We rent handling equipment to foundries and machine shops, where it gets knocked, oiled and seldom cleaned. We need an air-powered balancer arm on a floor column that makes a gripped part weightless, so that one person can place it by hand.

1. Carry 60 kg in the gripper at 2,600 mm from the column, all the way round, and also work as close in as 900 mm.
2. Lift 1,600 mm, starting with the part on the floor. The empty tool rises at 0.5 m/s; a full load makes the whole lift within 15 s.
3. Hold upright, painted steel parts 180 mm in diameter and 240 mm high without marking them. Some are open pots of 14 kg, others are solid and weigh nearly 50 kg. No setting by weight.
4. Steer with one hand. Once parked, the arm stays put against a 50 N push at the hook.
5. If the air fails or a tube is cut, the part stays up and stays gripped. It cannot be released in mid-air. If a part is lost, the tool jumps 200 mm at most, whatever the part weighed.
6. Run on dry shop air, 6 to 7 bar, from a 10 mm tube. No electricity.
7. Stand on four M16 bonded anchors on a 420 mm square, on uneven concrete, with a foot under 550 mm square. The top must also fit columns we already own: six M12 bolts on a 210 mm circle, 130 mm bore.
8. Fit under a 3.6 m ceiling. Apart from the column and the hanging tool, nothing lower than 2.4 m.
9. Weigh no more than 320 kg, for our tail lifts.
10. Let a fitter inspect and change whatever carries or touches the load on site, with the arm left up.
11. 200 a year, as a mid-priced product: cost matters, but so do years of hire.
12. The maker is a steel fabrication and machine shop. There is no budget for casting or moulding tools, and two fitters do the assembly.

**Design reasoning**

**100 kg on the hook, 3.5 kNm on the column**

Gripper and hook come to about 40 kg, so 60 kg of payload means 980 N of lifting force. With the jib straight and the arms estimated at 68 and 42 kg, the column sees 980 × 2.6 + 667 × 0.5 + 412 × 1.5 = 3,500 Nm. The elbow sees 980 × 1.1 = 1,080 Nm from the load, and is sized for 1,150 Nm. The other hard cases are lost air and a lost part.

**Reaching in and out, up and down**

| Choice | Option | At the brief's limits | Result |
|---|---|---|---|
| Jib | Straight beam with trolley | 2.6 m of beam sweeps the site even when working at 0.9 m | Loses |
| Jib | Rigid parallelogram, 1.1 m outer link | 800 mm up and down costs 1,100 − √(1,100² − 800²) = 345 mm of reach | Loses |
| Jib | Two arms, 1,500 + 1,100 mm, with a rope | Full reach at every height; folds 150° each way, to 776 mm | Chosen |
| Lift | Cylinder pulling the rope 1:1 | 1,728 mm long; its tail swings 3.2 m from the column | Loses |
| Lift | Cylinder and moving sheave, 2:1 | 928 mm long; its tail stays within 2.6 m | Chosen |
| Grip | Suction | An open pot has no top face, and lost air drops the part | Loses |
| Grip | Two V jaws | Centre a round part and can be locked shut | Chosen |

The outer arm runs above the inner one. The lift cylinder sticks out behind the elbow and passes 93 mm over the inner arm's roof.

**One cylinder, a doubled rope**

The rod pulls 2 × 980 = 1,960 N. An 80 mm bore with a 25 mm rod has 4,536 mm², so it needs 4.3 bar. A 63 mm bore with a 20 mm rod would need 7.0 bar, and the site is only sure to give 6. A regulator stops the lift at 5 bar, or 2,260 N, which balances about 125% of the payload.

The 4 mm rope runs over sheaves of 80 mm pitch diameter, 20 times its own. Its end stop is rated at 9 kN, nine times the load. The moving sheave sits in an aluminium fork on four rollers inside the arm. A floating joint keeps side load off the rod.

**Stopping a tool that has lost its part**

A pawl in the fork lags when the rod starts in at over 0.2 g, and swings its tooth into one of 31 holes in the arm's roof, 25 mm apart. For parts of 35 kg and up, the estimated jump is 140 mm. Lighter parts may not trip it. There an excess-flow valve chokes the air behind the piston, and the jump is an estimated 200 to 450 mm. Dumping the pressure would cover every weight, but would drop the tool on a false signal.

**Air that stays shut in**

The lift valve has a closed centre. A small reservoir always has the cylinder's pressure, so holding the float lever balances whatever hangs there without a weight setting. A burst valve sits on the cylinder. A check valve in the grip cylinder's port keeps the jaws shut. Release works only once the lift pressure has been below 1.8 bar for 1 s, as it is with the part supported. But it also falls that low when the rod reaches the end of its stroke with the part still hanging, as over a pit.

**Two swivels pushed by hand, held by brakes**

| | Column | Elbow |
|---|---|---|
| Taper roller bearings | 30212, 144 mm apart | 30209, 121 mm apart |
| Force on each | 3,500 ÷ 0.144 = 24 kN | 1,150 ÷ 0.121 = 9.5 kN |
| Spindle at the upper seat, before the rise at its root | 60 mm, 22.5 mm bore: 168 MPa | 45 mm: 129 MPa |
| Brake at 6 bar, friction 0.45 | 0.45 × 1,800 N × 2 linings × 155 mm = 251 Nm | 0.45 × 1,800 N × 97 mm = 79 Nm |
| Holds at the hook | 97 N | 71 N |

Neither axis has a motor. Both spindles are tempered 42CrMo4.

The 168 × 6 mm column is weakest beside its 80 mm hand holes: 3.5 kNm × 88 mm ÷ 6.4 × 10⁶ mm⁴ = 48 MPa, before the rise at the hole's edge. The inner arm, 120 × 80 × 5 mm, has 50 MPa in the plain tube where its root plate ends (2.95 kNm ÷ 58,900 mm³), and a little more beside the 44 mm hose hole in its roof.

**Jaws that hang far below their guides**

An 80 mm cylinder closes the jaws. With the jaws shut, a sequence valve allows lifting only after 4.5 bar, or 2,260 N. At a friction of 0.1 the guides take up to 0.1 × 2 × 2,260 × 266 ÷ 190 = 630 N of that. The 45° pads turn the rest into 2.83 × 1,630 N of normal force; at a friction of 0.3 they hold 1,380 N against 590 N.

The cylinder pushes 266 mm above the jaws' middle, so the moving block is 220 mm long. Its bushes, 190 mm apart, each take 3,010 × 266 ÷ 190 ÷ 2 = 2.1 kN, or 2 MPa. The open jaw stays 27 mm from the end plate, above the 25 mm that ISO 13854 asks for fingers. A 180 mm steel bar on the rear plate balances cylinder and handle, so that the tool hangs level.

**What a fabrication shop makes of it**

At 200 a year nothing repays a casting tool. Plate, tube and bar do the work.

| Pieces | Material | Process and what it asks |
|---|---|---|
| Foot, flanges, gussets, elbow's hood, gripper's plates, jaws | S235 | Laser cut, some bent or tapped, most welded; outlines cut flat |
| Column, gripper's beam | S235 tube | Sawn, then drilled and tapped |
| Arms | S355 hollow section | Sawn, holes by annular cutter |
| Bearing housings | S355 | Turned; seats finished after welding |
| Spindles, guide rods | 42CrMo4 | Turned and ground |
| Brake discs | S355 | Laser cut, ground both sides |
| Pins, sheaves, plungers | C45 | Turned |
| Fork, jaw blocks, caliper body | 6061-T6 | Sawn and milled; no welding |
| Control box | 304 | Laser cut, folded, welded |
| Pawl | 450 HB wear steel | Laser cut, hard as bought |
| Rope guide, jaw pads | Acetal, NBR | Cut from plate; punched from sheet and grooved with a hot blade |

Bearings, cylinders, valves, rope, hook, rollers, bushes, linings and buffers are bought.

**Air round two joints**

Supply climbs the column in a 10 mm tube, goes through the main spindle in a fixed standpipe, and leaves by a rotary union, so the column needs no stop. The box with the valves rides on the inner arm. At the elbow the tool's tubes cross in a conduit, and polyurethane buffers end the swing. A six-core coil follows the hook.

**Building it and keeping it running**

The column is jacked plumb on four screws, grouted and anchored. The head bolts on, then the inner arm, then the outer arm with its cylinder and carriage already fitted. Box, tubes and gripper follow.

Two covered windows in the arm's roof let a fitter inspect the rope and reeve a new one. The jaw pads are glued to plates that come off with two screws each. The rotary union comes off from above with a socket.

**Check against the brief**

The changes asked for under 2, 4 and 5 are still missing from the model that follows, and it can't be released before they are in it.

1. Payload and reach: met by calculation; 60 kg at 2,600 mm, in to 776 mm, all round. The column's spindle is stressed most: 168 MPa × 2.6 at its root = 440 MPa, against a yield of 550 MPa.
2. Lift: **missed** by a little under full load. The stroke gives just 1,600 mm, and 60 kg tilts the column, which costs 590 × 2,600² × 2,525 ÷ (210,000 × 10 × 10⁶) = 5 mm; arms and rope give more. The cylinder needs a longer stroke. Speed: 0.5 m/s empty and 0.14 m/s loaded (11 s) are estimates, to be tested.
3. Parts: grip met by calculation on dry paint; oily parts and marking to be tested. A twofold hold needs a friction of 2 × 590 ÷ (2.83 × 1,630) = 0.26, so each pad has nine grooves across it, 3 mm wide and 2 mm deep, to let oil out; if oily paint still gives less, the grip needs a tandem cylinder, as a wider one would hit the washers on the guide rods; guides and marking must then be checked at the higher force. No setting by weight: met. The jaws suit only diameters near 180 mm.
4. One-handed steering: to be tested. Parking: 71 N at the weaker joint, met by calculation with dry linings; oil on a disc would lower it, and below a friction of 0.32 the elbow misses the 50 N, and below 0.23 the column does. A sheet hood under the saddle therefore keeps drips off the elbow's disc; its rim reaches 3 mm below the disc. The brake's plunger rises only 1 mm inside that rim, and a rim off centre would stop it short of the disc; so the hood is welded on in a jig centred on the saddle's pilot hole, and the brake is tried all round the swing. A bead of sealant, laid round the side of the spindle's flange before the arm goes on, closes the 2 mm gap in the hood's bore, through which oil would still reach the disc. The brakes need air: after a supply failure a 0.5 litre tank holds them, and a slow leak will in time let the arm drift. The column's disc still needs a cover, which has to turn with the arm; the tubes under the control box run close over that disc, and have to be led anew to make room. Both brakes must be applied by springs and only released by air; spring force and cylinder size have to be worked out, and the elbow's cylinder can only grow downwards, as it stands 4 mm from the bearing housing.
5. Lost air, cut tube: provided for, to be tested. Release in mid-air: **missed** at the end of the stroke; a valve worked by the carriage must block it there, with some stroke left below floor level. Lost part: 140 mm from 35 kg up, to be tested; **missed** for lighter parts, at an estimated 200 to 450 mm. The pawl must also trip by speed, just above the 0.25 m/s at which the rod draws up the empty tool; that speed and the jump have to be worked out and tested at every weight, and a very quick hand may set it off.
6. Air only, 10 mm inlet: met.
7. Foot 480 mm square, anchor pattern and head joint: met in size. Each anchor is pulled by up to 3,500 ÷ 0.594 = 5,900 N, still to be checked for the site's concrete. The buyer must tell us the height and strength of the columns already owned.
8. Top at 3,192 mm, lowest overhead parts at about 2.7 m: met.
9. Mass: 246 kg by a first estimate, about 283 kg by adding up the pieces; under the limit either way, to be weighed.
10. Rope, tip sheave and pads changed with the arm up: met. The moving sheave comes out only backwards, together with the lift cylinder; to be tested on site.
11. Cost: not costed. Years of hire: not shown; fatigue of welds and spindles and the rope's life have to be worked out before release.
12. No casting or moulding tools: met. Assembly by two fitters: to be tested on the first build.

design.py (build123d, millimetres) builds the pieces and their assembly, and ends with product, the parts list, where each made piece names the folder of its shop programs. Its other words: bodies: what moves as one, the first standing still; joins: how the copies of a body hold; joints: a tree, each at 0 in the pose drawn; stops: copies that meet at the end of a range; loops: pins that close a linkage; couples: gears, screws, belts and cables; springs: their two ends; cables: drawn only; order: each copy with the way it comes from, and how far; show: about six seconds of the product at work; stands: false if it is held, hung or bolted down; mounted: what a wall, door or bench holds; along: threaded on before the wire is fixed; in_place: wound, tied or threaded where it sits; carries: the load of its use; yearly: how many are made in a year; spec: the ratings, loads, sizes and flows of such a product; drives: what moves each axis; tools: tool points with their payload. Part 1 of 5:

FILE: design.py
"""Pneumatic rope balancer on a column, with a folding jib: 60 kg at 2600 mm, 1600 mm of lift."""

import math
from types import SimpleNamespace as Sizes

from build123d import *


# ---------------------------------------------------------------- axes and pose
INNER_REACH, OUTER_REACH = 1500, 1100
INNER_HEADING, ELBOW_FOLD, TOOL_HEADING = 124, -59, -5
ELBOW_SWING, TOOL_SWING = 150, 170  # each way; the column turns all round
STROKE, ROD_OUT, REEVING = 800, 400, 2  # the work's underside goes from the floor to 1600, the handle to 2024
HEAD_CLOCK = -100  # grease nipple and first flange bolt
COAT = 60  # paint, microns

# ---------------------------------------------------------------- column
BASE_SIDE, BASE_T, BASE_CORNER, BASE_VENT = 480, 20, 30, 150
ANCHOR_SQUARE, ANCHOR_HOLE, ANCHOR_STUD_L = 420, 20, 75  # M16 anchors, with 12 mm past the nut on the jacks' highest bed of 22
JACK_SCREW, JACK_L, JACK_NUT_T, JACK_PITCH = 16, 50, 8, 300  # the column is jacked plumb on four screws, then grouted
RIB_W, RIB_H, RIB_T, RIB_TOE, RIBS = 140, 240, 6, 16, 4
COLUMN_D, COLUMN_WALL, COLUMN_TOP = 168, 6, 2525
FLANGE_D, FLANGE_T, FLANGE_BORE, FLANGE_PCD, FLANGE_BOLTS = 250, 15, 130, 210, 6
GUSSET_W, GUSSET_H, GUSSET_T, GUSSET_TOE = 38, 90, 8, 6
BEAD_CLIP = 8  # corners are clipped to pass a weld bead
INLET_Z, INLET_THREAD = 760, 20  # air inlet, on the far side
HAND_HOLE, HAND_HOLE_LEVELS = 80, (870, 2360)  # one at each end of the supply tube, on the far side
HAND_COVER_H, HAND_COVER_T, HAND_COVER_ARC, HAND_COVER_PITCH = 126, 2, 76, 106
BRACKET_W, BRACKET_H, BRACKET_T, BRACKET_Z = 110, 70, 6, 610
SHUT_OFF_AT, SHUT_OFF_PITCH = 75, 44

# ---------------------------------------------------------------- the two swivels
# Taper roller bearings 30212 and 30209, DIN 3760 seals, KM nuts and MB washers
MAIN = Sizes(bore=60, od=110, wide=23.75, cone=22, cup=19, roller=11.8, lean=13.13, apex=-170.2, ray=187.15,
             foot=2530, height=207, outer=156, low=46, high=166, neck=98, land=90, seal_od=110, seal_w=12,
             top=2765, end=2535, flange=150, flange_t=20, pilot=50, way=22.5, pitch=2, nut=80, nut_t=11, washer_t=1.5,
             bolt=12, bolt_pcd=130, bolt_angles=(60, 90, 120, 240, 270, 300), cap=128, cap_t=3, cap_pcd=120, cap_screw=4)
ELBOW = Sizes(bore=45, od=85, wide=20.75, cone=19, cup=16, roller=9.4, lean=13.06, apex=-129.4, ray=143.8,
              foot=2765, height=173, outer=110, low=38, high=138, neck=74, land=70, seal_od=90, seal_w=10,
              top=2975, end=2768, flange=140, flange_t=22, pilot=50, way=0, pitch=1.5, nut=65, nut_t=10, washer_t=1.25,
              bolt=10, bolt_pcd=120, bolt_angles=(65, 115, 245, 295), cap=120, cap_t=5, cap_pcd=98, cap_screw=5)
RACE_ANGLE, ROLLERS = 14.93, 19
SEAT_FIT, CUP_FIT, SHEAVE_FIT = 0.02, 0.04, 0.015  # k6 under the cones, N7 round the cups, M7 round the outer rings
SHOULDER_R = 1.2  # at the root of each spindle's upper seat, inside the cone's corner
CENTRE_HOLE = 2.5  # depth of the 60 degree centres that the lathe leaves
PILOT_PLAY, PILOT_H, LEAD_IN, BORE_LEAD = 0.4, 8, 1, 0.5
RELIEF_W, KEYWAY_W, KEYWAY_DEEP, KEYWAY_L = 4, 8, 4, 20
CAP_THREAD_L = 10
HEAD_SPIGOT_L, COLLAR_D, COLLAR_T, COLLAR_PCD, COLLAR_CLOCK = 25, 190, 17, 173, 22
NIPPLE_Z = 2605
# The supply rises through the spindle in a standpipe, which stands still in the head's cap; M16 x 1.5 at both ends
STANDPIPE = Sizes(d=16, wall=3, foot=2380, top=2893, pitch=1.5, thread_l=12, play=0.2)
PIPE_FITTING_L, PIPE_FITTING_FLATS = 34, 22
# The rotary union sits in the inner arm's roof, where a socket wrench takes it off from above; heights are from the roof
ROTARY = Sizes(d=36.6, low=-13, high=54, stem=22, collar=28, flats=27, head=10, outlet=36, reach=34, turn=90)

# ---------------------------------------------------------------- brakes and stops
DISC_STOCK, DISC_T = 8, 7.6  # ground on both faces
MAIN_DISC_D, MAIN_DISC_Z = 380, 2730
ELBOW_DISC_D, ELBOW_DISC_PILOT, ELBOW_DISC_PCD, ELBOW_DISC_THREAD_L = 240, 74, 100, 12
ELBOW_HOOD_D, ELBOW_HOOD_BORE, ELBOW_HOOD_T, ELBOW_HOOD_RIM = 250, 144, 2, 31  # the rim ends below the disc, 4 mm over the brake's guide and 1 mm outside its plunger
PAD_D, PAD_HOLE, PAD_T, PAD_SUNK, PAD_GAP = 44, 18, 6, 3, 1.4  # moulded linings, bonded into pockets
PAD_POCKET, PAD_PROUD = PAD_D + 0.2, PAD_T - PAD_SUNK
PLUNGER_D, PLUNGER_FLOOR, SLIDE_PLAY = 50, 8, 0.1
ELBOW_SLIDE_PLAY = 0.15  # the brake guide's bore closes as it is pressed in
CALIPER_R, CALIPER_W, CALIPER_OUT, CALIPER_BACK, CALIPER_H, CALIPER_GUIDE = 155, 80, 65, 24, 54, 38
CALIPER_JAW_T, CALIPER_JAW_IN, CALIPER_THREAD_L = 12, 27, 16
LEAF_T, LEAF_FIX, LEAF_PITCH, LEAF_HOLE = 3, 125, 36, 20
ELBOW_BRAKE_R, ELBOW_BRAKE_Z, BLOCK_W, BLOCK_L, BLOCK_H, BLOCK_CORNER = 97, 2868, 80, 96, 20, 8
BRAKE_GUIDE_D, BRAKE_GUIDE_H, BRAKE_GUIDE_SEAT, BRAKE_GUIDE_SPIGOT_L, BRAKE_GUIDE_PRESS = 64, 50, 60, 19, 0.06
ELBOW_STOP_R, LUG_T, LUG_W, LUG_TOE, ELBOW_LUG_H, ELBOW_LUG_ROOT = 165, 12, 30, 30, 79, 70
STOP_PAD_D, STOP_PAD_L, STOP_PAD_BASE, STOP_STUD, STOP_STUD_L, STOP_PLATE_T = 25, 25, 2, 6, 12, 20
STOP_FACE = LUG_T / 2 + STOP_PAD_L

# ---------------------------------------------------------------- inner arm
INNER_W, INNER_H, INNER_WALL, INNER_CORNER, INNER_Z = 80, 120, 5, 10, 2780
ROOT_T, ROOT_HALF, ROOT_NOSE, ROOT_NOSE_HALF, ROOT_EAR = 15, 85, 260, 48, (100, 150)
BOX_BACK, BOX_PLATE_T, BOX_PLATE_W, BOX_PLATE_H, BOX_PLATE_DROP = -170, 8, 160, 325, 18
BOX_WINDOW, BOX_WINDOW_Z = (90, 140), 200
INNER_TAIL = BOX_BACK + BOX_PLATE_T
GROMMET_HOLE, GROMMET_WALL, GROMMET_RIM, GROMMET_LIP = 44, 4, 5, 2.5
BUNDLE_X = 62  # the tubes enter the roof in front of the rotary union
SUPPLY_HOLE = 28  # passes the standpipe
SIDE_HOLE_X, SIDE_HOLE_H = INNER_REACH - 125, 65
GLAND_X, GLAND_H, GLAND_THREAD = INNER_REACH - 167, 88, 32
CONDUIT_CLIP_X, CONDUIT_CLIP_TURN, CONDUIT_CLIP_EAR, CONDUIT_CLIP_SCREW = INNER_REACH - 110, 30, 22, 5

# ---------------------------------------------------------------- outer arm and lift
OUTER_W, OUTER_H, OUTER_WALL, OUTER_CORNER, OUTER_Z = 80, 100, 4, 8, 3040
SADDLE_T, SADDLE_TAIL, SADDLE_NOSE, SADDLE_HALF = 15, -62, 208, 70
CYLINDER_FACE, END_FLANGE_T, END_FLANGE_W, END_FLANGE_H, END_BOLTS = -100, 12, 128, 112, (104, 64)
OUTER_TAIL, NOSE, NOSE_CHAMFER = CYLINDER_FACE + 2 * END_FLANGE_T, OUTER_REACH + 15, 22
OUTER_END = NOSE - NOSE_CHAMFER
# ISO 15552 face and rod end, 80 mm bore
LIFT = Sizes(bore=80, side=94, cap=43, long=STROKE + 128, square=72, collar=45, collar_l=34, barrel=87, tie=10,
             rod=25, stand=46, thread=20, pitch=1.5, thread_l=40, port=16.66)
ROPE_D, SHEAVE_PITCH, SHEAVE_D, SHEAVE_W, GROOVE_R, GROOVE_FLARE = 4, 80, 88, 20, 2.15, 22
BALL = Sizes(bore=15, od=32, wide=9, inner=20.4, shoulder=28)  # bearing 6002
SHIM_T = SHEAVE_W - 2 * BALL.wide
PIN_PLAY, PIN_HEAD_D, PIN_HEAD_T, PIN_END = 0.03, 20, 3, 4
PIN_NECK_L, PIN_PRESS = 3.5, 0.05  # pressed into the first wall, so that the pin stands still
CLIP_GROOVE, CLIP_SLOT, CLIP_T = 14.3, 1.1, 1  # DIN 471, 15 x 1
SPACER_D, SPACER_BORE, FORK_PLAY, TUBE_PLAY = 20, 15.2, 0.2, 1.2  # a hollow section is 0.8 off its size at most
TIP_SHEAVE_X = OUTER_REACH - SHEAVE_PITCH / 2
FORK_L, FORK_W, FORK_LOW, FORK_HIGH, FORK_PIN, FORK_ROOT = 130, 44, -40, 30, 90, 39
FORK_SLOT, FORK_THREAD_L, ROD_NUT_T = SHEAVE_W + 2 * SHIM_T, 34, 10
FLOAT = Sizes(d=45, long=60, flats=32, nose=22, deep=34, stud=34)  # floating joint: the rollers alone guide the carriage
ROLLER_D, ROLLER_W, ROLLER_X, ROLLER_THREAD_L = 26, 8, (18, 112), 11.5
ROLLER_Z = ROLLER_D / 2 + OUTER_WALL - OUTER_H / 2
# The lost-load catch: a pawl on the carriage, heavy above its pin, lags when the rod starts in at over 0.2 g, and swings its tooth
# up into a row of holes in the arm's roof. Lowering pushes the tooth out by its ramp, and it falls back
PAWL = Sizes(x=24, z=22, t=6, swing=9, reach=38, tooth=3.5, tooth_l=8, ledge=4, back=14, throat=(-12, 8), heel=(-20, -17), chin=(20, -8), nose=(37, 16))
PAWL_PIN_PRESS, PAWL_HOLE, PAWL_SLOT, PAWL_FLOOR = 0.03, 8.3, 6.5, 13
CATCH_HOLE, CATCH_FIRST, CATCH_PITCH, CATCH_COUNT = 20, 40, 25, 31
CATCH_COVER_W, CATCH_COVER_T, CATCH_COVER_END, CATCH_SCREW_Y = 42, 1, 35, 15
ANCHOR_X, ANCHOR_L, ANCHOR_W, ANCHOR_H, ANCHOR_PITCH, ANCHOR_SLOT = 974, 25, 50, 20, 32, 4.5
END_STOP_D, END_STOP_L = 11, 28  # screwed on the plain rope once it is reeved, wherever the hook's height asks
WINDOW_X, WINDOW_D = (885, 992), 60  # over the moving sheave and the end stop, to inspect and change the rope
GUIDE_T, GUIDE_TAIL, GUIDE_HALF, GUIDE_HOLE = 12, -85, 30, 10
SMALL_SCREW, WIDE_WASHER_D, WIDE_WASHER_T = 4, 12, 1  # whatever is tapped into a 4 mm wall; ISO 7093 washer
GUIDE_SCREWS = [(x, y) for x in (-72, -28) for y in (-14, 14)]
COVER_T, COVER_W, COVER_TAB, COVER_GAP, COVER_SCREW_X, COVER_SCREW_Y = 2, 72, 256, 0.5, (848, NOSE - 52), 22
CLIP_X, CLIP_Y, CLIP_EAR, CLIP_WALL, SIDE_CLIP_X = (640, 820), 34, 16, 2, 270
CONNECTOR_L, CONNECTOR_D, CONNECTOR_H, CONNECTOR_EAR, CONNECTOR_PITCH, CONNECTOR_FOOT = 50, 36, 20, 24, 30, 4
CONNECTOR_SOCKET, SIDE_CONNECTOR_X = 18, 390
MULTICORE_D, CONDUIT_D, COIL_R, COIL_TAIL = 16, 24, 52, 40  # the hose has a 6 mm core inside five of 4 mm
# Six 4 mm tubes, at these angles round the tool's air; their radius in a bundle and in the connector.
# "branch" is tapped off that air in the inlet connector; the other five go on to the handle
SIGNAL_D, BUNDLE_R, SOCKET_R = 4, 6.1, 12
SIGNALS = {name: 60 * k for k, name in enumerate(("brake signal", "up", "down", "branch", "set down", "float"))}
# The set-down valve is screwed into the burst valve's gauge port, so that no tube carries the load's air
GAUGE_PORT_Z, GAUGE_PORT_OUT = 17, 18
SET_DOWN = Sizes(d=24, long=48, neck=5, reach=22, ports={"in": 20, "out": 36})
# Height of the coil above the floor at each turn, where it passes on the right
COIL_TURNS = (2944, 2905, 2720, 2480, 2270, 2085, 1910, 1755, 1630, 1540, 1485, 1446)

# ---------------------------------------------------------------- control box
BOX_W, BOX_H, BOX_DEEP, BOX_Z, BOX_T, BOX_LID_T, BOX_RETURN = 300, 400, 195, 2790, 1.5, 2, 22
DOOR_W, DOOR_DEEP, DOOR_GAP, DOOR_PLAY, DOOR_NOTCH = 298, 18, 4, 0.8, 0.5
DOOR_H, DOOR_FACE = BOX_H - 2 * (BOX_LID_T + DOOR_PLAY), BOX_DEEP + DOOR_GAP + DOOR_DEEP
PIVOT_X, PIVOT_IN, PIVOT_HOLE, PIVOT_EAR, DOOR_OPEN = 9 - DOOR_W / 2, 8.5, 4.3, 8, 95
STAY_W, STAY_T, STAY_SLOT, SLEEVE_D, DOOR_SLEEVE_L, ROOF_SLEEVE_L = 15, 2, 7.3, 7, 3, 5
STAY_DOOR_PIN, STAY_ROOF_PIN = (-10, 10 - DOOR_FACE), (-30, -172)
LOCK_X, LOCK_D, LOCK_FLAT, LOCK_PLUG, LOCK_CAM, LOCK_PLATE, LOCK_DROP = 100, 19, 16, 13, 38, (28, 88, 6), 25
LOCK_GRIP = DOOR_FACE - BOX_DEEP + BOX_T
BUMPER_X, BUMPER_PITCH, BUMPER_D, BUMPER_H = 138, 280, 12, 21
BOX_SCREW, BOX_BOLTS = 6, [(x, h) for x in (-62, 62) for h in (30, 289)]
PANEL_W, PANEL_H, PANEL_T, PANEL_SPACER, PANEL_SPACER_FLATS = 250, 370, 4, 15, 10
PANEL_FACE = BOX_T + PANEL_SPACER + PANEL_T
UNION_ROW, VENT_THREAD = 70, 16
# Bulkhead unions in the floor: place across the box, tube diameter
UNIONS = {"lift": (-118, 10), "supply": (-90, 10), "tool": (-64, 8), "float": (-42, 4), "drain": (-21, 4), "brake signal": (36, 4),
          "up": (58, 4), "down": (80, 4), "elbow brake": (104, 6), "column brake": (128, 6)}
UNION_PIECES = {"Large": 10, "Medium": 8, "Small": 6, "Signal": 4}
# Valves on the plate: place, screws, and ports as (across, up, out, tube diameter)
VALVE_FOOT, VALVE_SCREW = 3, 4
TANK = Sizes(at=(38, 340), screws=[(-76, 0), (76, 0)], d=80, long=130, ports={"in": (-25, 0, 96, 6), "out": (25, 0, 96, 6)})
# There are 55 mm under the filter's drain, to take its bowl off
FILTER = Sizes(at=(-88, 320), screws=[(-28, 32), (28, 32)], side=40, drain=(0, -96, 25), ports={"in": (-30, 0, 50, 10), "out": (30, 0, 50, 10)})
REGULATOR = Sizes(at=(-2, 225), screws=[(-24, 32), (24, 32)], side=35, ports={"in": (-26, 0, 46, 6), "out": (26, 0, 46, 6)})
REGULATOR_PITCH = 82
MANIFOLD = Sizes(at=(42, 175), screws=[(-73, 0), (73, 0)], size=(132, 22, 24),
                 ports={"booster": (-54, 0, 42, 10), "tool": (-32, 0, 40, 8), "tank": (-12, 0, 38, 6), "in": (9, 0, 42, 10),
                        "high": (32, 0, 38, 6), "low": (54, 0, 38, 6)})
BOOSTER = Sizes(at=(-22, 108), screws=[(-16, 33), (16, -33)], size=(46, 50, 46),
                ports={"out": (-33, 0, 50, 10), "in": (33, 0, 50, 10), "pilot": (0, 0, 76, 6)})
LOCK_UP = Sizes(at=(-96, 118), screws=[(-14, -44), (14, -44)], size=(48, 74, 30),
                ports={"in": (-12, 24, 44, 10), "out": (-12, -2, 44, 10), "hoist": (13, 26, 44, 6), "sample": (13, 4, 44, 6), "float": (13, -20, 42, 4)})
LIFT_VALVE = Sizes(at=(70, 143), screws=[(-44, 0), (44, 0)], size=(76, 34, 28), needles=[(-27, -9), (27, -9)],
                   ports={"out": (-27, 8, 42, 6), "exhaust": (0, 8, 42, 6), "in": (27, 8, 42, 6), "up": (-9, -9, 42, 4), "down": (9, -9, 42, 4)})


def spool_valve(at, *ports):
    """A slim valve with its ports, given as (name, tube diameter), in a row."""
    half = 9 * (len(ports) - 1)
    return Sizes(at=at, screws=[(-half - 17, 0), (half + 17, 0)], size=(2 * half + 22, 22, 28),
                 ports={name: (18 * k - half, 0, 42, tube) for k, (name, tube) in enumerate(ports)})


BRAKE_VALVE = spool_valve((74, 72), ("pilot", 4), ("in", 6), ("elbow", 6), ("column", 6))
CHECK_VALVE = spool_valve((0, 46), ("in", 6), ("out", 6))
RESERVOIR = Sizes(at=(74, 106), screws=[(-44, 0), (44, 0)], d=32, long=76, ports={"in": (-20, 0, 48, 6), "out": (0, 0, 48, 6)})
VALVES = {"Tank-1": (TANK, TANK.at), "Filter regulator-1": (FILTER, FILTER.at), "Precision regulator-1": (REGULATOR, REGULATOR.at),
          "Precision regulator-2": (REGULATOR, (REGULATOR.at[0] + REGULATOR_PITCH, REGULATOR.at[1])),
          "Manifold-1": (MANIFOLD, MANIFOLD.at), "Booster-1": (BOOSTER, BOOSTER.at), "Lock-up valve-1": (LOCK_UP, LOCK_UP.at),
          "Lift valve-1": (LIFT_VALVE, LIFT_VALVE.at), "Brake valve-1": (BRAKE_VALVE, BRAKE_VALVE.at),
          "Pilot reservoir-1": (RESERVOIR, RESERVOIR.at), "Check valve-1": (CHECK_VALVE, CHECK_VALVE.at)}
VALVE_SCREWS = [(x + dx, h + dh) for valve, (x, h) in VALVES.values() for dx, dh in valve.screws]

# ---------------------------------------------------------------- hook and gripper
HOOK_Z, HOOK_R, HOOK_BAR, HOOK_BACK, HOOK_NECK = 1322, 24, 16, 14, 60
SWIVEL_D, SWIVEL_H, SWIVEL_NECK, SWIVEL_STUD, SWAGE_L, CARRIER_T = 36, 28, 20, 18, 36, 4
SWIVEL_TOP = HOOK_Z + HOOK_NECK + 2 + SWIVEL_H
WORK_D, WORK_H, WORK_Z = 180, 240, 800
PLATE_W, PLATE_H, PLATE_T, PLATE_Z, PLATE_CORNER, PLATE_HOLE = 185, 145, 8, 1105, 25, 24
BEAM_SIDE, BEAM_WALL, BEAM_CORNER, BEAM_Z = 40, 3, 5, 1224
EYE_W, EYE_T, EYE_SLOT, EYE_FLOOR = 50, 10, 20, 10
GUIDE_ROD_D, GUIDE_ROD_PLAY, GUIDE_ROD_X, GUIDE_ROD_Z, GUIDE_THREAD_L = 35, 0.04, 69, 1131, 26  # the clamp bends them, 219 mm below
BUSH_OD, BUSH_L, BUSH_PLAY, BUSH_PRESS = 39, 30, 0.04, 0.06  # a wrapped bush is sold oversize for an H7 bore
ROD_SCREW, ROD_WASHER_D, ROD_WASHER_T = 12, 44, 4
# The rods tie the end plates together: they stand out of the rear one, and DIN 988 shims, picked for the frame as welded, fill up to their ends
ROD_SHIM_D, ROD_SHIM_T = 45, 2
# The blocks are long, so that the jaws, far below the rods, do not bind their bushes
JAW_BLOCK_W, JAW_BLOCK_L, JAW_BLOCK_H, JAW_BLOCK_Y, JAW_BLOCK_THREAD_L = 186, 220, 48, 130, 20
JAW_POCKET, JAW_POCKET_DEEP, JAW_POCKET_CORNER, BUSH_WAY = (90, 184), 23, 12, 38.5
JAW_SCREWS, BLOCK_END_SCREWS = (64, 70), [(-18, -10), (18, -10)]
JAW_HEAD_W, JAW_HEAD_L, JAW_HEAD_T = 86, 110, 10
JAW_Z, JAW_H, JAW_T, JAW_FLAT, JAW_WING, JAW_ANGLE, JAW_BEND = 912, 125, 10, 76, 34, 45, 12  # a square V, in which the work centres itself
JAW_PAD_T, JAW_PAD_W, JAW_PAD_H, JAW_PAD_CORNER, JAW_SQUEEZE = 6, 46, 115, 4, 0.7
PAD_GROOVE_W, PAD_GROOVE_DEEP, PAD_GROOVE_PITCH, PAD_GROOVES = 3, 2, 12, 9
PAD_PLATE_T, PAD_AT, PAD_SCREW, PAD_SCREW_AT, PAD_SCREW_PITCH = 5, 35, 5, 22, 72  # places are along the wing, from its root
JAW_LINING = PAD_PLATE_T + JAW_PAD_T - JAW_SQUEEZE
JAW_FACE = (WORK_D / 2 + JAW_LINING - JAW_FLAT / 2 * math.sin(math.radians(JAW_ANGLE))) / math.cos(math.radians(JAW_ANGLE))
JAW_RIB_T, JAW_RIB_X, JAW_RIB_FOOT, JAW_RIB_WAIST, JAW_RIB_DROP = 8, 17, 25, 50, 32
PEG_H, PEG_L, PEG_Z, PEG_HOLE = 10, 8, 20, 14  # the ribs' pegs carry the jaw and keep it upright; round holes start no crack
BRIDGE_W, BRIDGE_H, BRIDGE_T = 54, 50, 8
FEELER, FEELER_Z, FEELER_NECK, FEELER_NECK_L, FEELER_PORTS = (18, 28, 32), 46, 12, JAW_T + 5, (-7, 7)  # the part-present valve
FEELER_PRESSED = JAW_T + JAW_FACE - WORK_D / 2 - 0.1
TRIM_L, TRIM_SIDE, TRIM_X = 180, 60, -44  # balances grip cylinder and handle, so that the empty tool hangs level both ways
GRIP_Z, GRIP_OUT, PUSH_T, PUSH_W = 1178, 40, 10, 60
HANDLE_D, HANDLE_WALL, HANDLE_END, GRIP_D, GRIP_L = 25, 2.5, 312, 38, 110
SHELF_X, SHELF_Z, SHELF_W, SHELF_H, SHELF_T, SHELF_PITCH = 155, 1218, 86, 96, 5, 70
PENDANT, BUTTON_PITCH, BUTTON_THREAD = (80, 88, 40), 38, 22
FLOAT_LEVER = Sizes(long=100, wide=20, t=6, rise=36, boss=12, inset=5)  # over the grip, where the hand that steers presses it
# On the beam's flank, away from the handle
GRIP_VALVE = Sizes(at=(-170, 0), screws=[(-44, 0), (44, 0)], size=(76, 36, 28),
                   ports={"close": (27, 9, 42, 6), "in": (9, 9, 42, 6), "grip": (-9, 9, 42, 4), "release": (-27, 9, 42, 4),
                          "open": (27, -9, 42, 6), "unlock": (9, -9, 42, 4), "opened": (-9, -9, 42, 4), "closed": (-27, -9, 42, 4)})
INTERLOCK = spool_valve((-60, 0), ("pilot", 4), ("in", 4), ("out", 4))
SHUTTLE = spool_valve((60, 0), ("gripped", 4), ("out", 4), ("opened", 4))
SEQUENCE = spool_valve((160, 0), ("out", 4), ("in", 4))
TOOL_VALVES = {"Grip valve-1": GRIP_VALVE, "Interlock valve-1": INTERLOCK, "Shuttle valve-1": SHUTTLE, "Sequence valve-1": SEQUENCE}
# In the grip cylinder's closing port: its size, and its sockets as (bearing, height, tube diameter)
GRIP_CHECK = Sizes(d=20, high=38, reach=22, ports={"in": (0, 16, 6), "unlock": (0, 29, 4)})
NEEDLE_D, NEEDLE_H, NEEDLE_NUT = 8, 11, 9  # a throttle's knob, and its lock nut across flats
# ISO 21287 compact cylinders
BRAKE_RAM = Sizes(bore=63, stroke=10, side=75.5, long=59, square=56.5, screw=6, rod=16, stand=8, thread=10, deep=16)
FINGER_GAP = 25  # ISO 13854: the grip's rod is this much longer, so that the open jaw stays clear of the end plate
GRIP_RAM = Sizes(bore=80, stroke=50, side=95.5, long=102, square=72, screw=8, rod=20, stand=10 + FINGER_GAP, thread=12, deep=20)
RAM_CAP, RAM_PORT = 16, 9.73
REAR_PLATE_Y = JAW_BLOCK_Y + JAW_BLOCK_L / 2
GRIP_FACE_Y = -REAR_PLATE_Y - PUSH_T - GRIP_RAM.stand - GRIP_OUT
BEAM_L = REAR_PLATE_Y - GRIP_FACE_Y - PLATE_T
GUIDE_ROD_L = BEAM_L + 2 * PLATE_T + ROD_SHIM_T

# ---------------------------------------------------------------- threads and fasteners
PITCH = {4: 0.7, 5: 0.8, 6: 1, 8: 1.25, 10: 1.5, 12: 1.75, 16: 2, 20: 1.5, 24: 1.5, 32: 1.5}
CORE = {4: 3.3, 5: 4.2, 6: 5, 8: 6.8, 10: 8.5, 12: 10.2, 16: 14, 20: 18.5}
CLEAR = {4: 4.5, 5: 5.5, 6: 6.6, 8: 9, 10: 11, 12: 13.5}
SOCKET_HEAD = {4: (7, 3), 5: (8.5, 4), 6: (10, 5), 8: (13, 6), 10: (16, 8), 12: (18, 10)}
BUTTON_HEAD = {4: (7.6, 2.2, 2.5), 5: (9.5, 2.75, 3), 6: (10.5, 3.3, 4), 10: (17.5, 5.5, 6)}
HEXAGON = {4: (7, 2.8), 10: (16, 6.4), 12: (18, 7.5), 16: (24, 10), 20: (30, 12.5)}
SINK = 2.24  # ISO 10642 head, in thread diameters

UP, DOWN = (Align.CENTER, Align.CENTER, Align.MIN), (Align.CENTER, Align.CENTER, Align.MAX)


def polar(radius, degrees):
    return radius * math.cos(math.radians(degrees)), radius * math.sin(math.radians(degrees))


def bolt_circle(pcd, count, start=0):
    return [polar(pcd / 2, start + 360 * k / count) for k in range(count)]


def grid(across, up, x=0, y=0):
    return [(x + i * across / 2, y + j * up / 2) for i in (-1, 1) for j in (-1, 1)]


def spindle_bolts(p):
    return [polar(p.bolt_pcd / 2, a) for a in p.bolt_angles]


JACK_HOLES = grid(JACK_PITCH, ANCHOR_SQUARE)
CATCH_HOLES = [(CATCH_FIRST + CATCH_PITCH * k, 0) for k in range(CATCH_COUNT)]
CATCH_MIDDLE, CATCH_SPAN = CATCH_FIRST + CATCH_PITCH * (CATCH_COUNT - 1) / 2, CATCH_PITCH * (CATCH_COUNT - 1)
CATCH_SCREWS = [(CATCH_FIRST + CATCH_PITCH * k, s * CATCH_SCREW_Y) for k in (-1, CATCH_COUNT / 2, CATCH_COUNT) for s in (-1, 1)]
HAND_COVER_SCREWS = [s * HAND_COVER_PITCH / 2 for s in (-1, 1)]
FLANGE_HOLES = bolt_circle(FLANGE_PCD, FLANGE_BOLTS)
COLLAR_HOLES = bolt_circle(COLLAR_PCD, 4, COLLAR_CLOCK)
ELBOW_DISC_HOLES = bolt_circle(ELBOW_DISC_PCD, 4)
SHUT_OFF_HOLES = [(SHUT_OFF_AT, s * SHUT_OFF_PITCH / 2) for s in (-1, 1)]
LEAF_HOLES = [(LEAF_FIX, -CALIPER_R + s * LEAF_PITCH / 2) for s in (-1, 1)]
CALIPER_JAW_HOLES = [(CALIPER_OUT - CALIPER_BACK / 2, s * CALIPER_W / 4) for s in (-1, 1)]
BRAKE_RAM_HOLES = grid(BRAKE_RAM.square, BRAKE_RAM.square)
ANCHOR_HOLES = [(0, s * ANCHOR_PITCH / 2) for s in (-1, 1)]
CONNECTOR_HOLES = [(s * CONNECTOR_PITCH / 2, CONNECTOR_EAR) for s in (-1, 1)]
CONNECTOR_X = CONNECTOR_SOCKET - COIL_TAIL - CONNECTOR_L / 2
GUIDE_CONNECTOR_HOLES = [(CONNECTOR_X + x, COIL_R - y) for x, y in CONNECTOR_HOLES]
CARRIER_HOLES = [(CONNECTOR_X + x, y - COIL_R) for x, y in CONNECTOR_HOLES]
SHELF_HOLES = [(0, s * SHELF_PITCH / 2) for s in (-1, 1)]
GRIP_RAM_HOLES = grid(GRIP_RAM.square, GRIP_RAM.square, 0, GRIP_Z - PLATE_Z)
GUIDE_ROD_HOLES = [(s * GUIDE_ROD_X, GUIDE_ROD_Z - PLATE_Z) for s in (-1, 1)]
PLATE_BLOCK_HOLES = [(x, GUIDE_ROD_Z - PLATE_Z + y) for x, y in BLOCK_END_SCREWS]
TRIM_HOLES = [(s * GRIP_RAM.square / 2 - TRIM_X, 0) for s in (-1, 1)]
PAD_HOLES = [(PAD_SCREW_AT - PAD_AT, s * PAD_SCREW_PITCH / 2) for s in (-1, 1)]
TOOL_VALVE_SCREWS = [valve.at[0] + along for valve in TOOL_VALVES.values() for along, _ in valve.screws]
PIVOT_AT = (PIVOT_X, PIVOT_IN - DOOR_FACE)
STAY_SHUT = Vector(STAY_ROOF_PIN) - Vector(STAY_DOOR_PIN)
STAY_OPEN = Vector(STAY_ROOF_PIN) - Vector(PIVOT_AT) - (Vector(STAY_DOOR_PIN) - Vector(PIVOT_AT)).rotate(Axis.Z, -DOOR_OPEN)


def outline(points, plane=Plane.XY, radius=0):
    """A closed outline, with its corners rounded if a radius is given."""
    with BuildSketch(plane) as sketch:
        Polygon(*points, align=None)
        if radius:
            fillet(sketch.vertices(), radius)
    return sketch.sketch


def bent_section(inside, thickness, radius, plane):
    """The section of a bent sheet whose inner face follows a line that keeps turning left."""
    ways = [(Vector(b) - Vector(a)).normalized() for a, b in zip(inside, inside[1:])]
    normals = [Vector(w.Y, -w.X) for w in ways]
    mitres = [normals[0], *((m + n) / (1 + m.dot(n)) for m, n in zip(normals, normals[1:])), normals[-1]]
    outside = [Vector(p) + m * thickness for p, m in zip(inside, mitres)]
    with BuildSketch(plane) as sketch:
        with BuildLine():
            FilletPolyline(*inside, radius=radius)
            FilletPolyline(*outside, radius=radius + thickness)
            Line(inside[0], outside[0])
            Line(inside[-1], outside[-1])
        make_face()
    return sketch.sketch


def holes(diameter, places, depth=None):
    """Holes along z at the places: right through, or from each place down to a depth."""
    with Locations(*places):
        if depth:
            Cylinder(diameter / 2, depth, align=DOWN, mode=Mode.SUBTRACT)
        else:
            Hole(diameter / 2)


def blind_threads(size, places, depth):
    """Tapped holes, drilled three pitches deeper than the thread."""
    holes(size, places, depth)
    holes(CORE[size], places, depth + 3 * PITCH[size])


def countersinks(size, places):
    with Locations(*places):
        CounterSinkHole(CLEAR[size] / 2, SINK * size / 2, counter_sink_angle=90)


def lead_ins(diameter, places):
    with Locations(*places):
        Cone(diameter / 2 - BORE_LEAD, diameter / 2 + BORE_LEAD, 2 * BORE_LEAD, align=DOWN, mode=Mode.SUBTRACT)


def centre_hole(place, depth):
    with Locations(place):
        Cone(0, depth * math.tan(math.radians(30)), depth, align=DOWN, mode=Mode.SUBTRACT)


def facing(at, way):
    """A place whose z points along the way."""
    return Plane(origin=at, z_dir=way).location


def on_top(points, z):
    return [Pos(x, y, z) for x, y in points]


def under(points, z):
    return [Pos(x, y, z) * Rot(180, 0, 0) for x, y in points]


# ================================================================ column
def make_base_plate():
    with BuildPart() as plate:
        with BuildSketch():
            RectangleRounded(BASE_SIDE, BASE_SIDE, BASE_CORNER)
        extrude(amount=BASE_T)
        holes(BASE_VENT, [(0, 0)])
        holes(ANCHOR_HOLE, grid(ANCHOR_SQUARE, ANCHOR_SQUARE))
        holes(JACK_SCREW, JACK_HOLES)
    return plate.part


def rib(width, height, toe, thickness):
    with BuildPart() as plate:
        extrude(outline([(BEAD_CLIP, 0), (width, 0), (width, toe), (toe, height), (0, height), (0, BEAD_CLIP)]), amount=thickness)
    return plate.part


def make_base_rib():
    return rib(RIB_W, RIB_H, RIB_TOE, RIB_T)


def make_gusset():
    return rib(GUSSET_W, GUSSET_H, GUSSET_TOE, GUSSET_T)


def make_column_tube():
    with BuildPart() as tube:
        Cylinder(COLUMN_D / 2, COLUMN_TOP - BASE_T, align=UP)
        holes(COLUMN_D - 2 * COLUMN_WALL, [(0, 0)])
        holes(INLET_THREAD, [facing((COLUMN_D / 2, 0, INLET_Z - BASE_T), (1, 0, 0))], 3 * COLUMN_WALL)
        holes(HAND_HOLE, [facing((COLUMN_D / 2, 0, level - BASE_T), (1, 0, 0)) for level in HAND_HOLE_LEVELS], COLUMN_D / 4)
        holes(5, [facing((COLUMN_D / 2, 0, level - BASE_T + z), (1, 0, 0)) for level in HAND_HOLE_LEVELS for z in HAND_COVER_SCREWS], 3 * COLUMN_WALL)
    return tube.part


def make_hand_hole_cover():
    """Rolled to the column, whose axis is its z"""
    with BuildPart() as cover:
        with BuildSketch(Plane.XZ.rotated((0, 0, -HAND_COVER_ARC / 2))):
            with Locations(((COLUMN_D + HAND_COVER_T) / 2, 0)):
                Rectangle(HAND_COVER_T, HAND_COVER_H)
        revolve(axis=Axis.Z, revolution_arc=HAND_COVER_ARC)
        holes(CLEAR[5], [facing((COLUMN_D / 2, 0, z), (1, 0, 0)) for z in HAND_COVER_SCREWS])
    return cover.part


def make_inlet_bracket():
    with BuildPart() as plate:
        with BuildSketch() as flat:
            Rectangle(BRACKET_W, BRACKET_H, align=(Align.MIN, Align.CENTER))
            fillet(flat.vertices().group_by(Axis.X)[-1], 10)
        extrude(amount=BRACKET_T)
        holes(5, SHUT_OFF_HOLES)
    return plate.part


def make_flange():
    with BuildPart() as flange:
        Cylinder(FLANGE_D / 2, FLANGE_T, align=UP)
        holes(FLANGE_BORE, [(0, 0)])
        holes(CLEAR[12], FLANGE_HOLES)
    return flange.part


# ================================================================ swivels
def housing_bore(p, stock=0):
    """From the top down: the seal's seat and the two cups' seats; stock is what is left on them until after welding"""
    seal, seat, neck, floor = (p.seal_od - CUP_FIT) / 2 - stock, (p.od - CUP_FIT) / 2 - stock, p.neck / 2, p.height - p.seal_w - 1
    lead = LEAD_IN + stock
    step = [(seal, floor), (seat + lead, floor), (seat, floor - lead)] if seal > seat else []
    return [(seal + lead, p.height), (seal, p.height - lead), *step, (seat, p.high), (neck, p.high),
            (neck, p.low), (seat, p.low), (seat, lead), (seat + lead, 0)]


def head_housing_section():
    spigot, body, collar, seat = (FLANGE_BORE - PILOT_PLAY) / 2, MAIN.outer / 2, COLLAR_D / 2, MAIN_DISC_Z - MAIN.foot
    return [(spigot - LEAD_IN, 0), (spigot, LEAD_IN), (spigot, HEAD_SPIGOT_L), (body, HEAD_SPIGOT_L), (body, seat - COLLAR_T),
            (collar - LEAD_IN, seat - COLLAR_T), (collar, seat - COLLAR_T + LEAD_IN), (collar, seat), (spigot, seat),
            (spigot, MAIN.height - LEAD_IN), (spigot - LEAD_IN, MAIN.height), *housing_bore(MAIN)]


def make_head_housing():
    with BuildPart() as housing:
        revolve(outline(head_housing_section(), Plane.XZ), Axis.Z)
        holes(CLEAR[8], on_top(COLLAR_HOLES, MAIN_DISC_Z - MAIN.foot), COLLAR_T)
        blind_threads(MAIN.cap_screw, under(bolt_circle(MAIN.cap_pcd, 4, 45), 0), CAP_THREAD_L)
        nipple = [facing((MAIN.outer / 2, 0, NIPPLE_Z - MAIN.foot), (1, 0, 0))]
        holes(6, nipple, CAP_THREAD_L)
        holes(CORE[6], nipple, MAIN.outer / 2)
    return housing.part


def elbow_housing_section():
    body = ELBOW.outer / 2
    return [(body - LEAD_IN, 0), (body, LEAD_IN), (body, ELBOW.height - LEAD_IN), (body - LEAD_IN, ELBOW.height), *housing_bore(ELBOW)]


def make_elbow_housing():
    with BuildPart() as housing:
        revolve(outline(elbow_housing_section(), Plane.XZ), Axis.Z)
        blind_threads(ELBOW.cap_screw, under(bolt_circle(ELBOW.cap_pcd, 4, 45), 0), CAP_THREAD_L)
    return housing.part


def spindle_levels(p):
    """Below the flange's top: the upper cone's shoulder, the ends of the waist, the thread's top and the end."""
    shoulder, low_cone = p.foot + p.high + p.wide - p.top, p.foot + p.low - p.wide - p.top
    return Sizes(shoulder=shoulder, waist_top=shoulder - p.wide, waist_foot=low_cone + p.wide, thread=low_cone - 0.75, end=p.end - p.top)


def spindle_section(p, stock=0):
    """Half section of a spindle; stock is what the lathe leaves on the two ground seats"""
    z, r, seat, way = spindle_levels(p), p.bore / 2, (p.bore + SEAT_FIT) / 2 + stock, p.way / 2
    relief, pilot, flange, land = r - p.pitch, (p.pilot - PILOT_PLAY) / 2, p.flange / 2, p.land / 2
    disc = (ELBOW_DISC_PILOT - PILOT_PLAY) / 2
    neck = [(land, -p.flange_t)] if p.way else [(land, -p.flange_t - DISC_T), (disc, -p.flange_t - DISC_T), (disc, -p.flange_t)]
    return [(way, z.end), (relief, z.end), (r, z.end + p.pitch), (r, z.thread), (relief, z.thread), (relief, z.thread + RELIEF_W),
            (seat, z.thread + RELIEF_W), (seat, z.waist_foot), (r - 0.5, z.waist_foot + 2), (r - 0.5, z.waist_top - 2), (seat, z.waist_top),
            (seat, z.shoulder), (land - LEAD_IN, z.shoulder), (land, z.shoulder + 2 * LEAD_IN), *neck,
            (flange - LEAD_IN, -p.flange_t), (flange, LEAD_IN - p.flange_t), (flange, -LEAD_IN), (flange - LEAD_IN, 0),
            (pilot, 0), (pilot, PILOT_H - LEAD_IN), (pilot - LEAD_IN, PILOT_H), (way, PILOT_H)]


def spindle(p):
    with BuildPart() as shaft:
        revolve(outline(spindle_section(p), Plane.XZ), Axis.Z)
        shoulder = spindle_levels(p).shoulder
        rims = shaft.edges().filter_by(GeomType.CIRCLE).filter_by_position(Axis.Z, shoulder - SHOULDER_R, shoulder + SHOULDER_R)
        fillet(rims.sort_by(SortBy.RADIUS)[0], SHOULDER_R)
        holes(p.bolt, spindle_bolts(p))
        with BuildSketch(Plane.XY.offset(p.end - p.top)):  # slot for the washer's tab
            SlotCenterPoint((p.bore / 2 - KEYWAY_DEEP + KEYWAY_W, 0), (p.bore / 2 - KEYWAY_DEEP + KEYWAY_W / 2, 0), KEYWAY_W)
        extrude(amount=KEYWAY_L, mode=Mode.SUBTRACT)
    return shaft.part


def make_main_spindle():  # hollow, for the standpipe
    return spindle(MAIN)


def make_elbow_spindle():
    with BuildPart() as shaft:
        add(spindle(ELBOW))
        blind_threads(6, under(ELBOW_DISC_HOLES, -ELBOW.flange_t), ELBOW_DISC_THREAD_L)
        centre_hole(under([(0, 0)], ELBOW.end - ELBOW.top)[0], 2 * CENTRE_HOLE)
    return shaft.part


def make_head_cap():
    with BuildPart() as cap:
        Cylinder(MAIN.cap / 2, MAIN.cap_t, align=UP)
        holes(STANDPIPE.d + STANDPIPE.play, [(0, 0)])
        holes(CLEAR[MAIN.cap_screw], bolt_circle(MAIN.cap_pcd, 4, 45))
    return cap.part


STANDPIPE_L = STANDPIPE.top - STANDPIPE.foot


def make_standpipe():
    """Its faced ends seal on the O-rings in the rotary union and in the fitting"""
    with BuildPart() as pipe:
        Cylinder(STANDPIPE.d / 2, STANDPIPE_L, align=UP)
        chamfer(pipe.edges().filter_by(GeomType.CIRCLE), LEAD_IN)
        holes(STANDPIPE.d - 2 * STANDPIPE.wall, [(0, 0)])
    return pipe.part


def make_elbow_cap():
    with BuildPart() as cap:
        Cylinder(ELBOW.cap / 2, ELBOW.cap_t, align=UP)
        countersinks(ELBOW.cap_screw, on_top(bolt_circle(ELBOW.cap_pcd, 4, 45), ELBOW.cap_t))
    return cap.part


# ================================================================ brakes and stops
def make_main_disc():
    with BuildPart() as disc:
        Cylinder(MAIN_DISC_D / 2, DISC_T, align=UP)
        holes(FLANGE_BORE, [(0, 0)])
        holes(8, COLLAR_HOLES)
    return disc.part


def make_elbow_disc():
    with BuildPart() as disc:
        Cylinder(ELBOW_DISC_D / 2, DISC_T, align=UP)
        holes(ELBOW_DISC_PILOT, [(0, 0)])
        countersinks(6, on_top(ELBOW_DISC_HOLES, DISC_T))
    return disc.part


def make_elbow_hood():
    """Welded under the saddle, to keep dripping oil off the disc; sealant closes its gap round the spindle's flange"""
    with BuildPart() as hood:
        Cylinder(ELBOW_HOOD_D / 2, ELBOW_HOOD_T, align=UP)
        holes(ELBOW_HOOD_BORE, [(0, 0)])
    return hood.part


def make_elbow_hood_rim():  # a rolled strip
    with BuildPart() as rim:
        Cylinder(ELBOW_HOOD_D / 2, ELBOW_HOOD_RIM, align=UP)
        holes(ELBOW_HOOD_D - 2 * ELBOW_HOOD_T, [(0, 0)])
    return rim.part


def make_caliper_body():
    """Reaches round the rim of the main disc and guides the plunger."""
    with BuildPart() as body:
        with Locations((-CALIPER_W / 2, 0, 0)):
            Box(CALIPER_W / 2 + CALIPER_OUT, CALIPER_W, CALIPER_H, align=(Align.MIN, Align.CENTER, Align.MAX))
        with Locations((CALIPER_OUT - CALIPER_BACK, 0, -CALIPER_GUIDE)):
            Box(2 * CALIPER_OUT, CALIPER_W, CALIPER_H, align=(Align.MAX, Align.CENTER, Align.MAX), mode=Mode.SUBTRACT)
        holes(PLUNGER_D, [(0, 0)])
        lead_ins(PLUNGER_D, [(0, 0, 0)])
        blind_threads(BRAKE_RAM.screw, BRAKE_RAM_HOLES, CALIPER_THREAD_L)
        blind_threads(8, under(CALIPER_JAW_HOLES, -CALIPER_H), CALIPER_THREAD_L)
    return body.part


def make_caliper_jaw():
    nose, back = CALIPER_JAW_IN, CALIPER_OUT - CALIPER_BACK
    with BuildPart() as jaw:
        extrude(outline([(-nose, -nose), (back, -CALIPER_W / 2), (CALIPER_OUT, -CALIPER_W / 2), (CALIPER_OUT, CALIPER_W / 2), (back, CALIPER_W / 2), (-nose, nose)],
                        radius=4), amount=CALIPER_JAW_T)
        holes(CLEAR[8], CALIPER_JAW_HOLES)
        holes(PAD_POCKET, [(0, 0, CALIPER_JAW_T)], PAD_SUNK)
    return jaw.part


def make_caliper_leaf():
    """Stiff along the braking force and soft upward, so that the caliper floats"""
    with BuildPart() as leaf:
        with BuildSketch():
            with Locations((-CALIPER_W / 2, 0)):
                RectangleRounded(CALIPER_W / 2 + ROOT_EAR[1], CALIPER_W, 6, align=(Align.MIN, Align.CENTER))
        extrude(amount=LEAF_T)
        holes(LEAF_HOLE, [(0, 0)])
        holes(CLEAR[BRAKE_RAM.screw], BRAKE_RAM_HOLES)
        holes(CLEAR[8], [(x, y + CALIPER_R) for x, y in LEAF_HOLES])
    return leaf.part


def brake_block_outline(bore):
    with BuildSketch() as flat:
        with Locations((BLOCK_W / 2, 0)):
            Rectangle(BLOCK_L, BLOCK_W, align=(Align.MAX, Align.CENTER))
        fillet(flat.vertices().group_by(Axis.X)[-1], BLOCK_CORNER)
        with Locations(Pos(-ELBOW_BRAKE_R, 0) * Rot(0, 0, 180)):
            Circle(ELBOW.outer / 2, mode=Mode.SUBTRACT)
        Circle(bore / 2, mode=Mode.SUBTRACT)
    return flat.sketch


def make_brake_block():
    """Saddled on the elbow housing; the brake's cylinder hangs under it, and the plunger's guide stands on it."""
    with BuildPart() as block:
        extrude(brake_block_outline(BRAKE_GUIDE_SEAT), amount=BLOCK_H)
        lead_ins(BRAKE_GUIDE_SEAT, [(0, 0, BLOCK_H)])
        holes(BRAKE_RAM.screw, BRAKE_RAM_HOLES)
    return block.part


def brake_guide_section():
    bore, spigot, body, foot, top = PLUNGER_D / 2, (BRAKE_GUIDE_SEAT + BRAKE_GUIDE_PRESS) / 2, BRAKE_GUIDE_D / 2, -BRAKE_GUIDE_SPIGOT_L, BRAKE_GUIDE_H
    return [(bore, foot), (spigot - LEAD_IN, foot), (spigot, foot + LEAD_IN), (spigot, 0), (body, 0), (body, top - LEAD_IN), (body - LEAD_IN, top),
            (bore + BORE_LEAD, top), (bore, top - BORE_LEAD)]


def make_brake_guide():
    """Guides the plunger up to 7 mm from the disc, so that the braking force does not cock it; its shoulder lies on z = 0."""
    with BuildPart() as guide:
        revolve(outline(brake_guide_section(), Plane.XZ), Axis.Z)
    return guide.part


ELBOW_DISC_Z = ELBOW.top - ELBOW.flange_t - DISC_T
COLUMN_PLUNGER_L = INNER_Z + LEAF_T - BRAKE_RAM.stand - (MAIN_DISC_Z + DISC_T + PAD_GAP + PAD_PROUD)
ELBOW_PLUNGER_L = ELBOW_DISC_Z - PAD_GAP - PAD_PROUD - ELBOW_BRAKE_Z - BRAKE_RAM.stand


def plunger_section(length, play):
    r, hole, sink, floor = (PLUNGER_D - play) / 2, CLEAR[BRAKE_RAM.thread] / 2, SOCKET_HEAD[BRAKE_RAM.thread][0] / 2 + 0.5, length - PAD_SUNK
    return [(hole, 0), (r - LEAD_IN, 0), (r, LEAD_IN), (r, length), (PAD_POCKET / 2, length), (PAD_POCKET / 2, floor), (sink, floor),
            (sink, PLUNGER_FLOOR), (hole, PLUNGER_FLOOR)]


def plunger(length, play):
    with BuildPart() as body:
        revolve(outline(plunger_section(length, play), Plane.XZ), Axis.Z)
    return body.part


def make_column_plunger():
    return plunger(COLUMN_PLUNGER_L, SLIDE_PLAY)


def make_elbow_plunger():
    return plunger(ELBOW_PLUNGER_L, ELBOW_SLIDE_PLAY)


def make_elbow_stop_lug():
    half, root = LUG_W / 2, ELBOW_LUG_ROOT / 2
    with BuildPart() as lug:
        extrude(outline([(-half, 0), (half, 0), (half, LUG_TOE), (root, ELBOW_LUG_H), (-root, ELBOW_LUG_H), (-half, LUG_TOE)]), amount=LUG_T)
    return lug.part


# On the stop plate's flanks, each facing the lug as it comes round
STOP_SEATS = [Rot(0, 0, s * ELBOW_SWING) * facing((ELBOW_STOP_R, s * STOP_FACE, STOP_PLATE_T / 2), (0, -s, 0)) for s in (-1, 1)]

def make_stop_plate():
    """Lies on the inner arm, with the elbow's axis at its origin; its flanks carry the buffers"""
    along, across = Vector(polar(1, ELBOW_SWING)), Vector(polar(1, ELBOW_SWING + 90))
    near, far = (along * (ELBOW_STOP_R + s * (LUG_W / 2 + 8)) + across * STOP_FACE for s in (-1, 1))
    with BuildPart() as plate:
        extrude(outline([(near.X, near.Y), (far.X, far.Y), (far.X - 30, INNER_W / 4), (far.X - 30, -INNER_W / 4), (far.X, -far.Y), (near.X, -near.Y)], radius=4),
                amount=STOP_PLATE_T)
        blind_threads(STOP_STUD, STOP_SEATS, STOP_STUD_L + 2)
    return plate.part


# ================================================================ inner arm
def tube_section(width, height, wall, corner, plane):
    with BuildSketch(plane) as section:
        RectangleRounded(width, height, corner)
        RectangleRounded(width - 2 * wall, height - 2 * wall, corner - wall, mode=Mode.SUBTRACT)
    return section.sketch


def make_inner_arm():
    side = SIDE_HOLE_H - INNER_H / 2
    with BuildPart() as arm:
        extrude(tube_section(INNER_W, INNER_H, INNER_WALL, INNER_CORNER, Plane.YZ.offset(INNER_TAIL)), amount=INNER_REACH - INNER_TAIL)
        holes(ELBOW.outer, [(INNER_REACH, 0)])  # saddle for the elbow housing
        holes(GROMMET_HOLE, [(x, 0, INNER_H / 2) for x in (0, BUNDLE_X)], INNER_WALL)
        holes(SUPPLY_HOLE, under([(0, 0)], -INNER_H / 2), INNER_WALL)
        holes(GROMMET_HOLE, [facing((SIDE_HOLE_X, INNER_W / 2, side), (0, 1, 0))], INNER_WALL)
        holes(GLAND_THREAD, [facing((GLAND_X, -INNER_W / 2, GLAND_H - INNER_H / 2), (0, -1, 0))], INNER_WALL)
        holes(CONDUIT_CLIP_SCREW, under([(CONDUIT_CLIP_X, 0)], -INNER_H / 2), INNER_WALL)
    return arm.part


def make_root_plate():
    ear = CALIPER_R + CALIPER_W / 2
    with BuildPart() as plate:
        extrude(outline([(-ROOT_HALF, -ROOT_NOSE_HALF), (-ROOT_NOSE_HALF, -ROOT_HALF), (ROOT_EAR[0], -ROOT_HALF), (ROOT_EAR[0], -ear), (ROOT_EAR[1], -ear),
                         (ROOT_EAR[1], -ROOT_HALF + 15), (ROOT_NOSE, -ROOT_NOSE_HALF), (ROOT_NOSE, ROOT_NOSE_HALF), (ROOT_NOSE_HALF, ROOT_HALF),
                         (-ROOT_NOSE_HALF, ROOT_HALF), (-ROOT_HALF, ROOT_NOSE_HALF)], radius=10), amount=ROOT_T)
        holes(MAIN.pilot, [(0, 0)])
        holes(CLEAR[MAIN.bolt], spindle_bolts(MAIN))
        holes(8, LEAF_HOLES)
    return plate.part


def make_box_plate():
    with BuildPart() as plate:
        with BuildSketch():
            with Locations((0, -BOX_PLATE_DROP)):
                RectangleRounded(BOX_PLATE_W, BOX_PLATE_H, 18, align=(Align.CENTER, Align.MIN))
            with Locations((0, BOX_WINDOW_Z)):
                RectangleRounded(*BOX_WINDOW, 18, mode=Mode.SUBTRACT)
        extrude(amount=BOX_PLATE_T)
        holes(BOX_SCREW, BOX_BOLTS)
    return plate.part


# ================================================================ outer arm and lift
OUTER_FLOOR_THREADS = [*((OUTER_REACH + x, y) for x, y in GUIDE_SCREWS), *((x, CLIP_Y - CLIP_EAR) for x in CLIP_X)]
OUTER_FLOOR_HOLES = [(ANCHOR_X + x, y) for x, y in ANCHOR_HOLES]
COVER_SCREWS = [(x, s * COVER_SCREW_Y) for x in COVER_SCREW_X for s in (-1, 1)]
OUTER_FLANK_THREADS = [*((SIDE_CONNECTOR_X + x, -z) for x, z in CONNECTOR_HOLES), (SIDE_CLIP_X, -CLIP_EAR)]
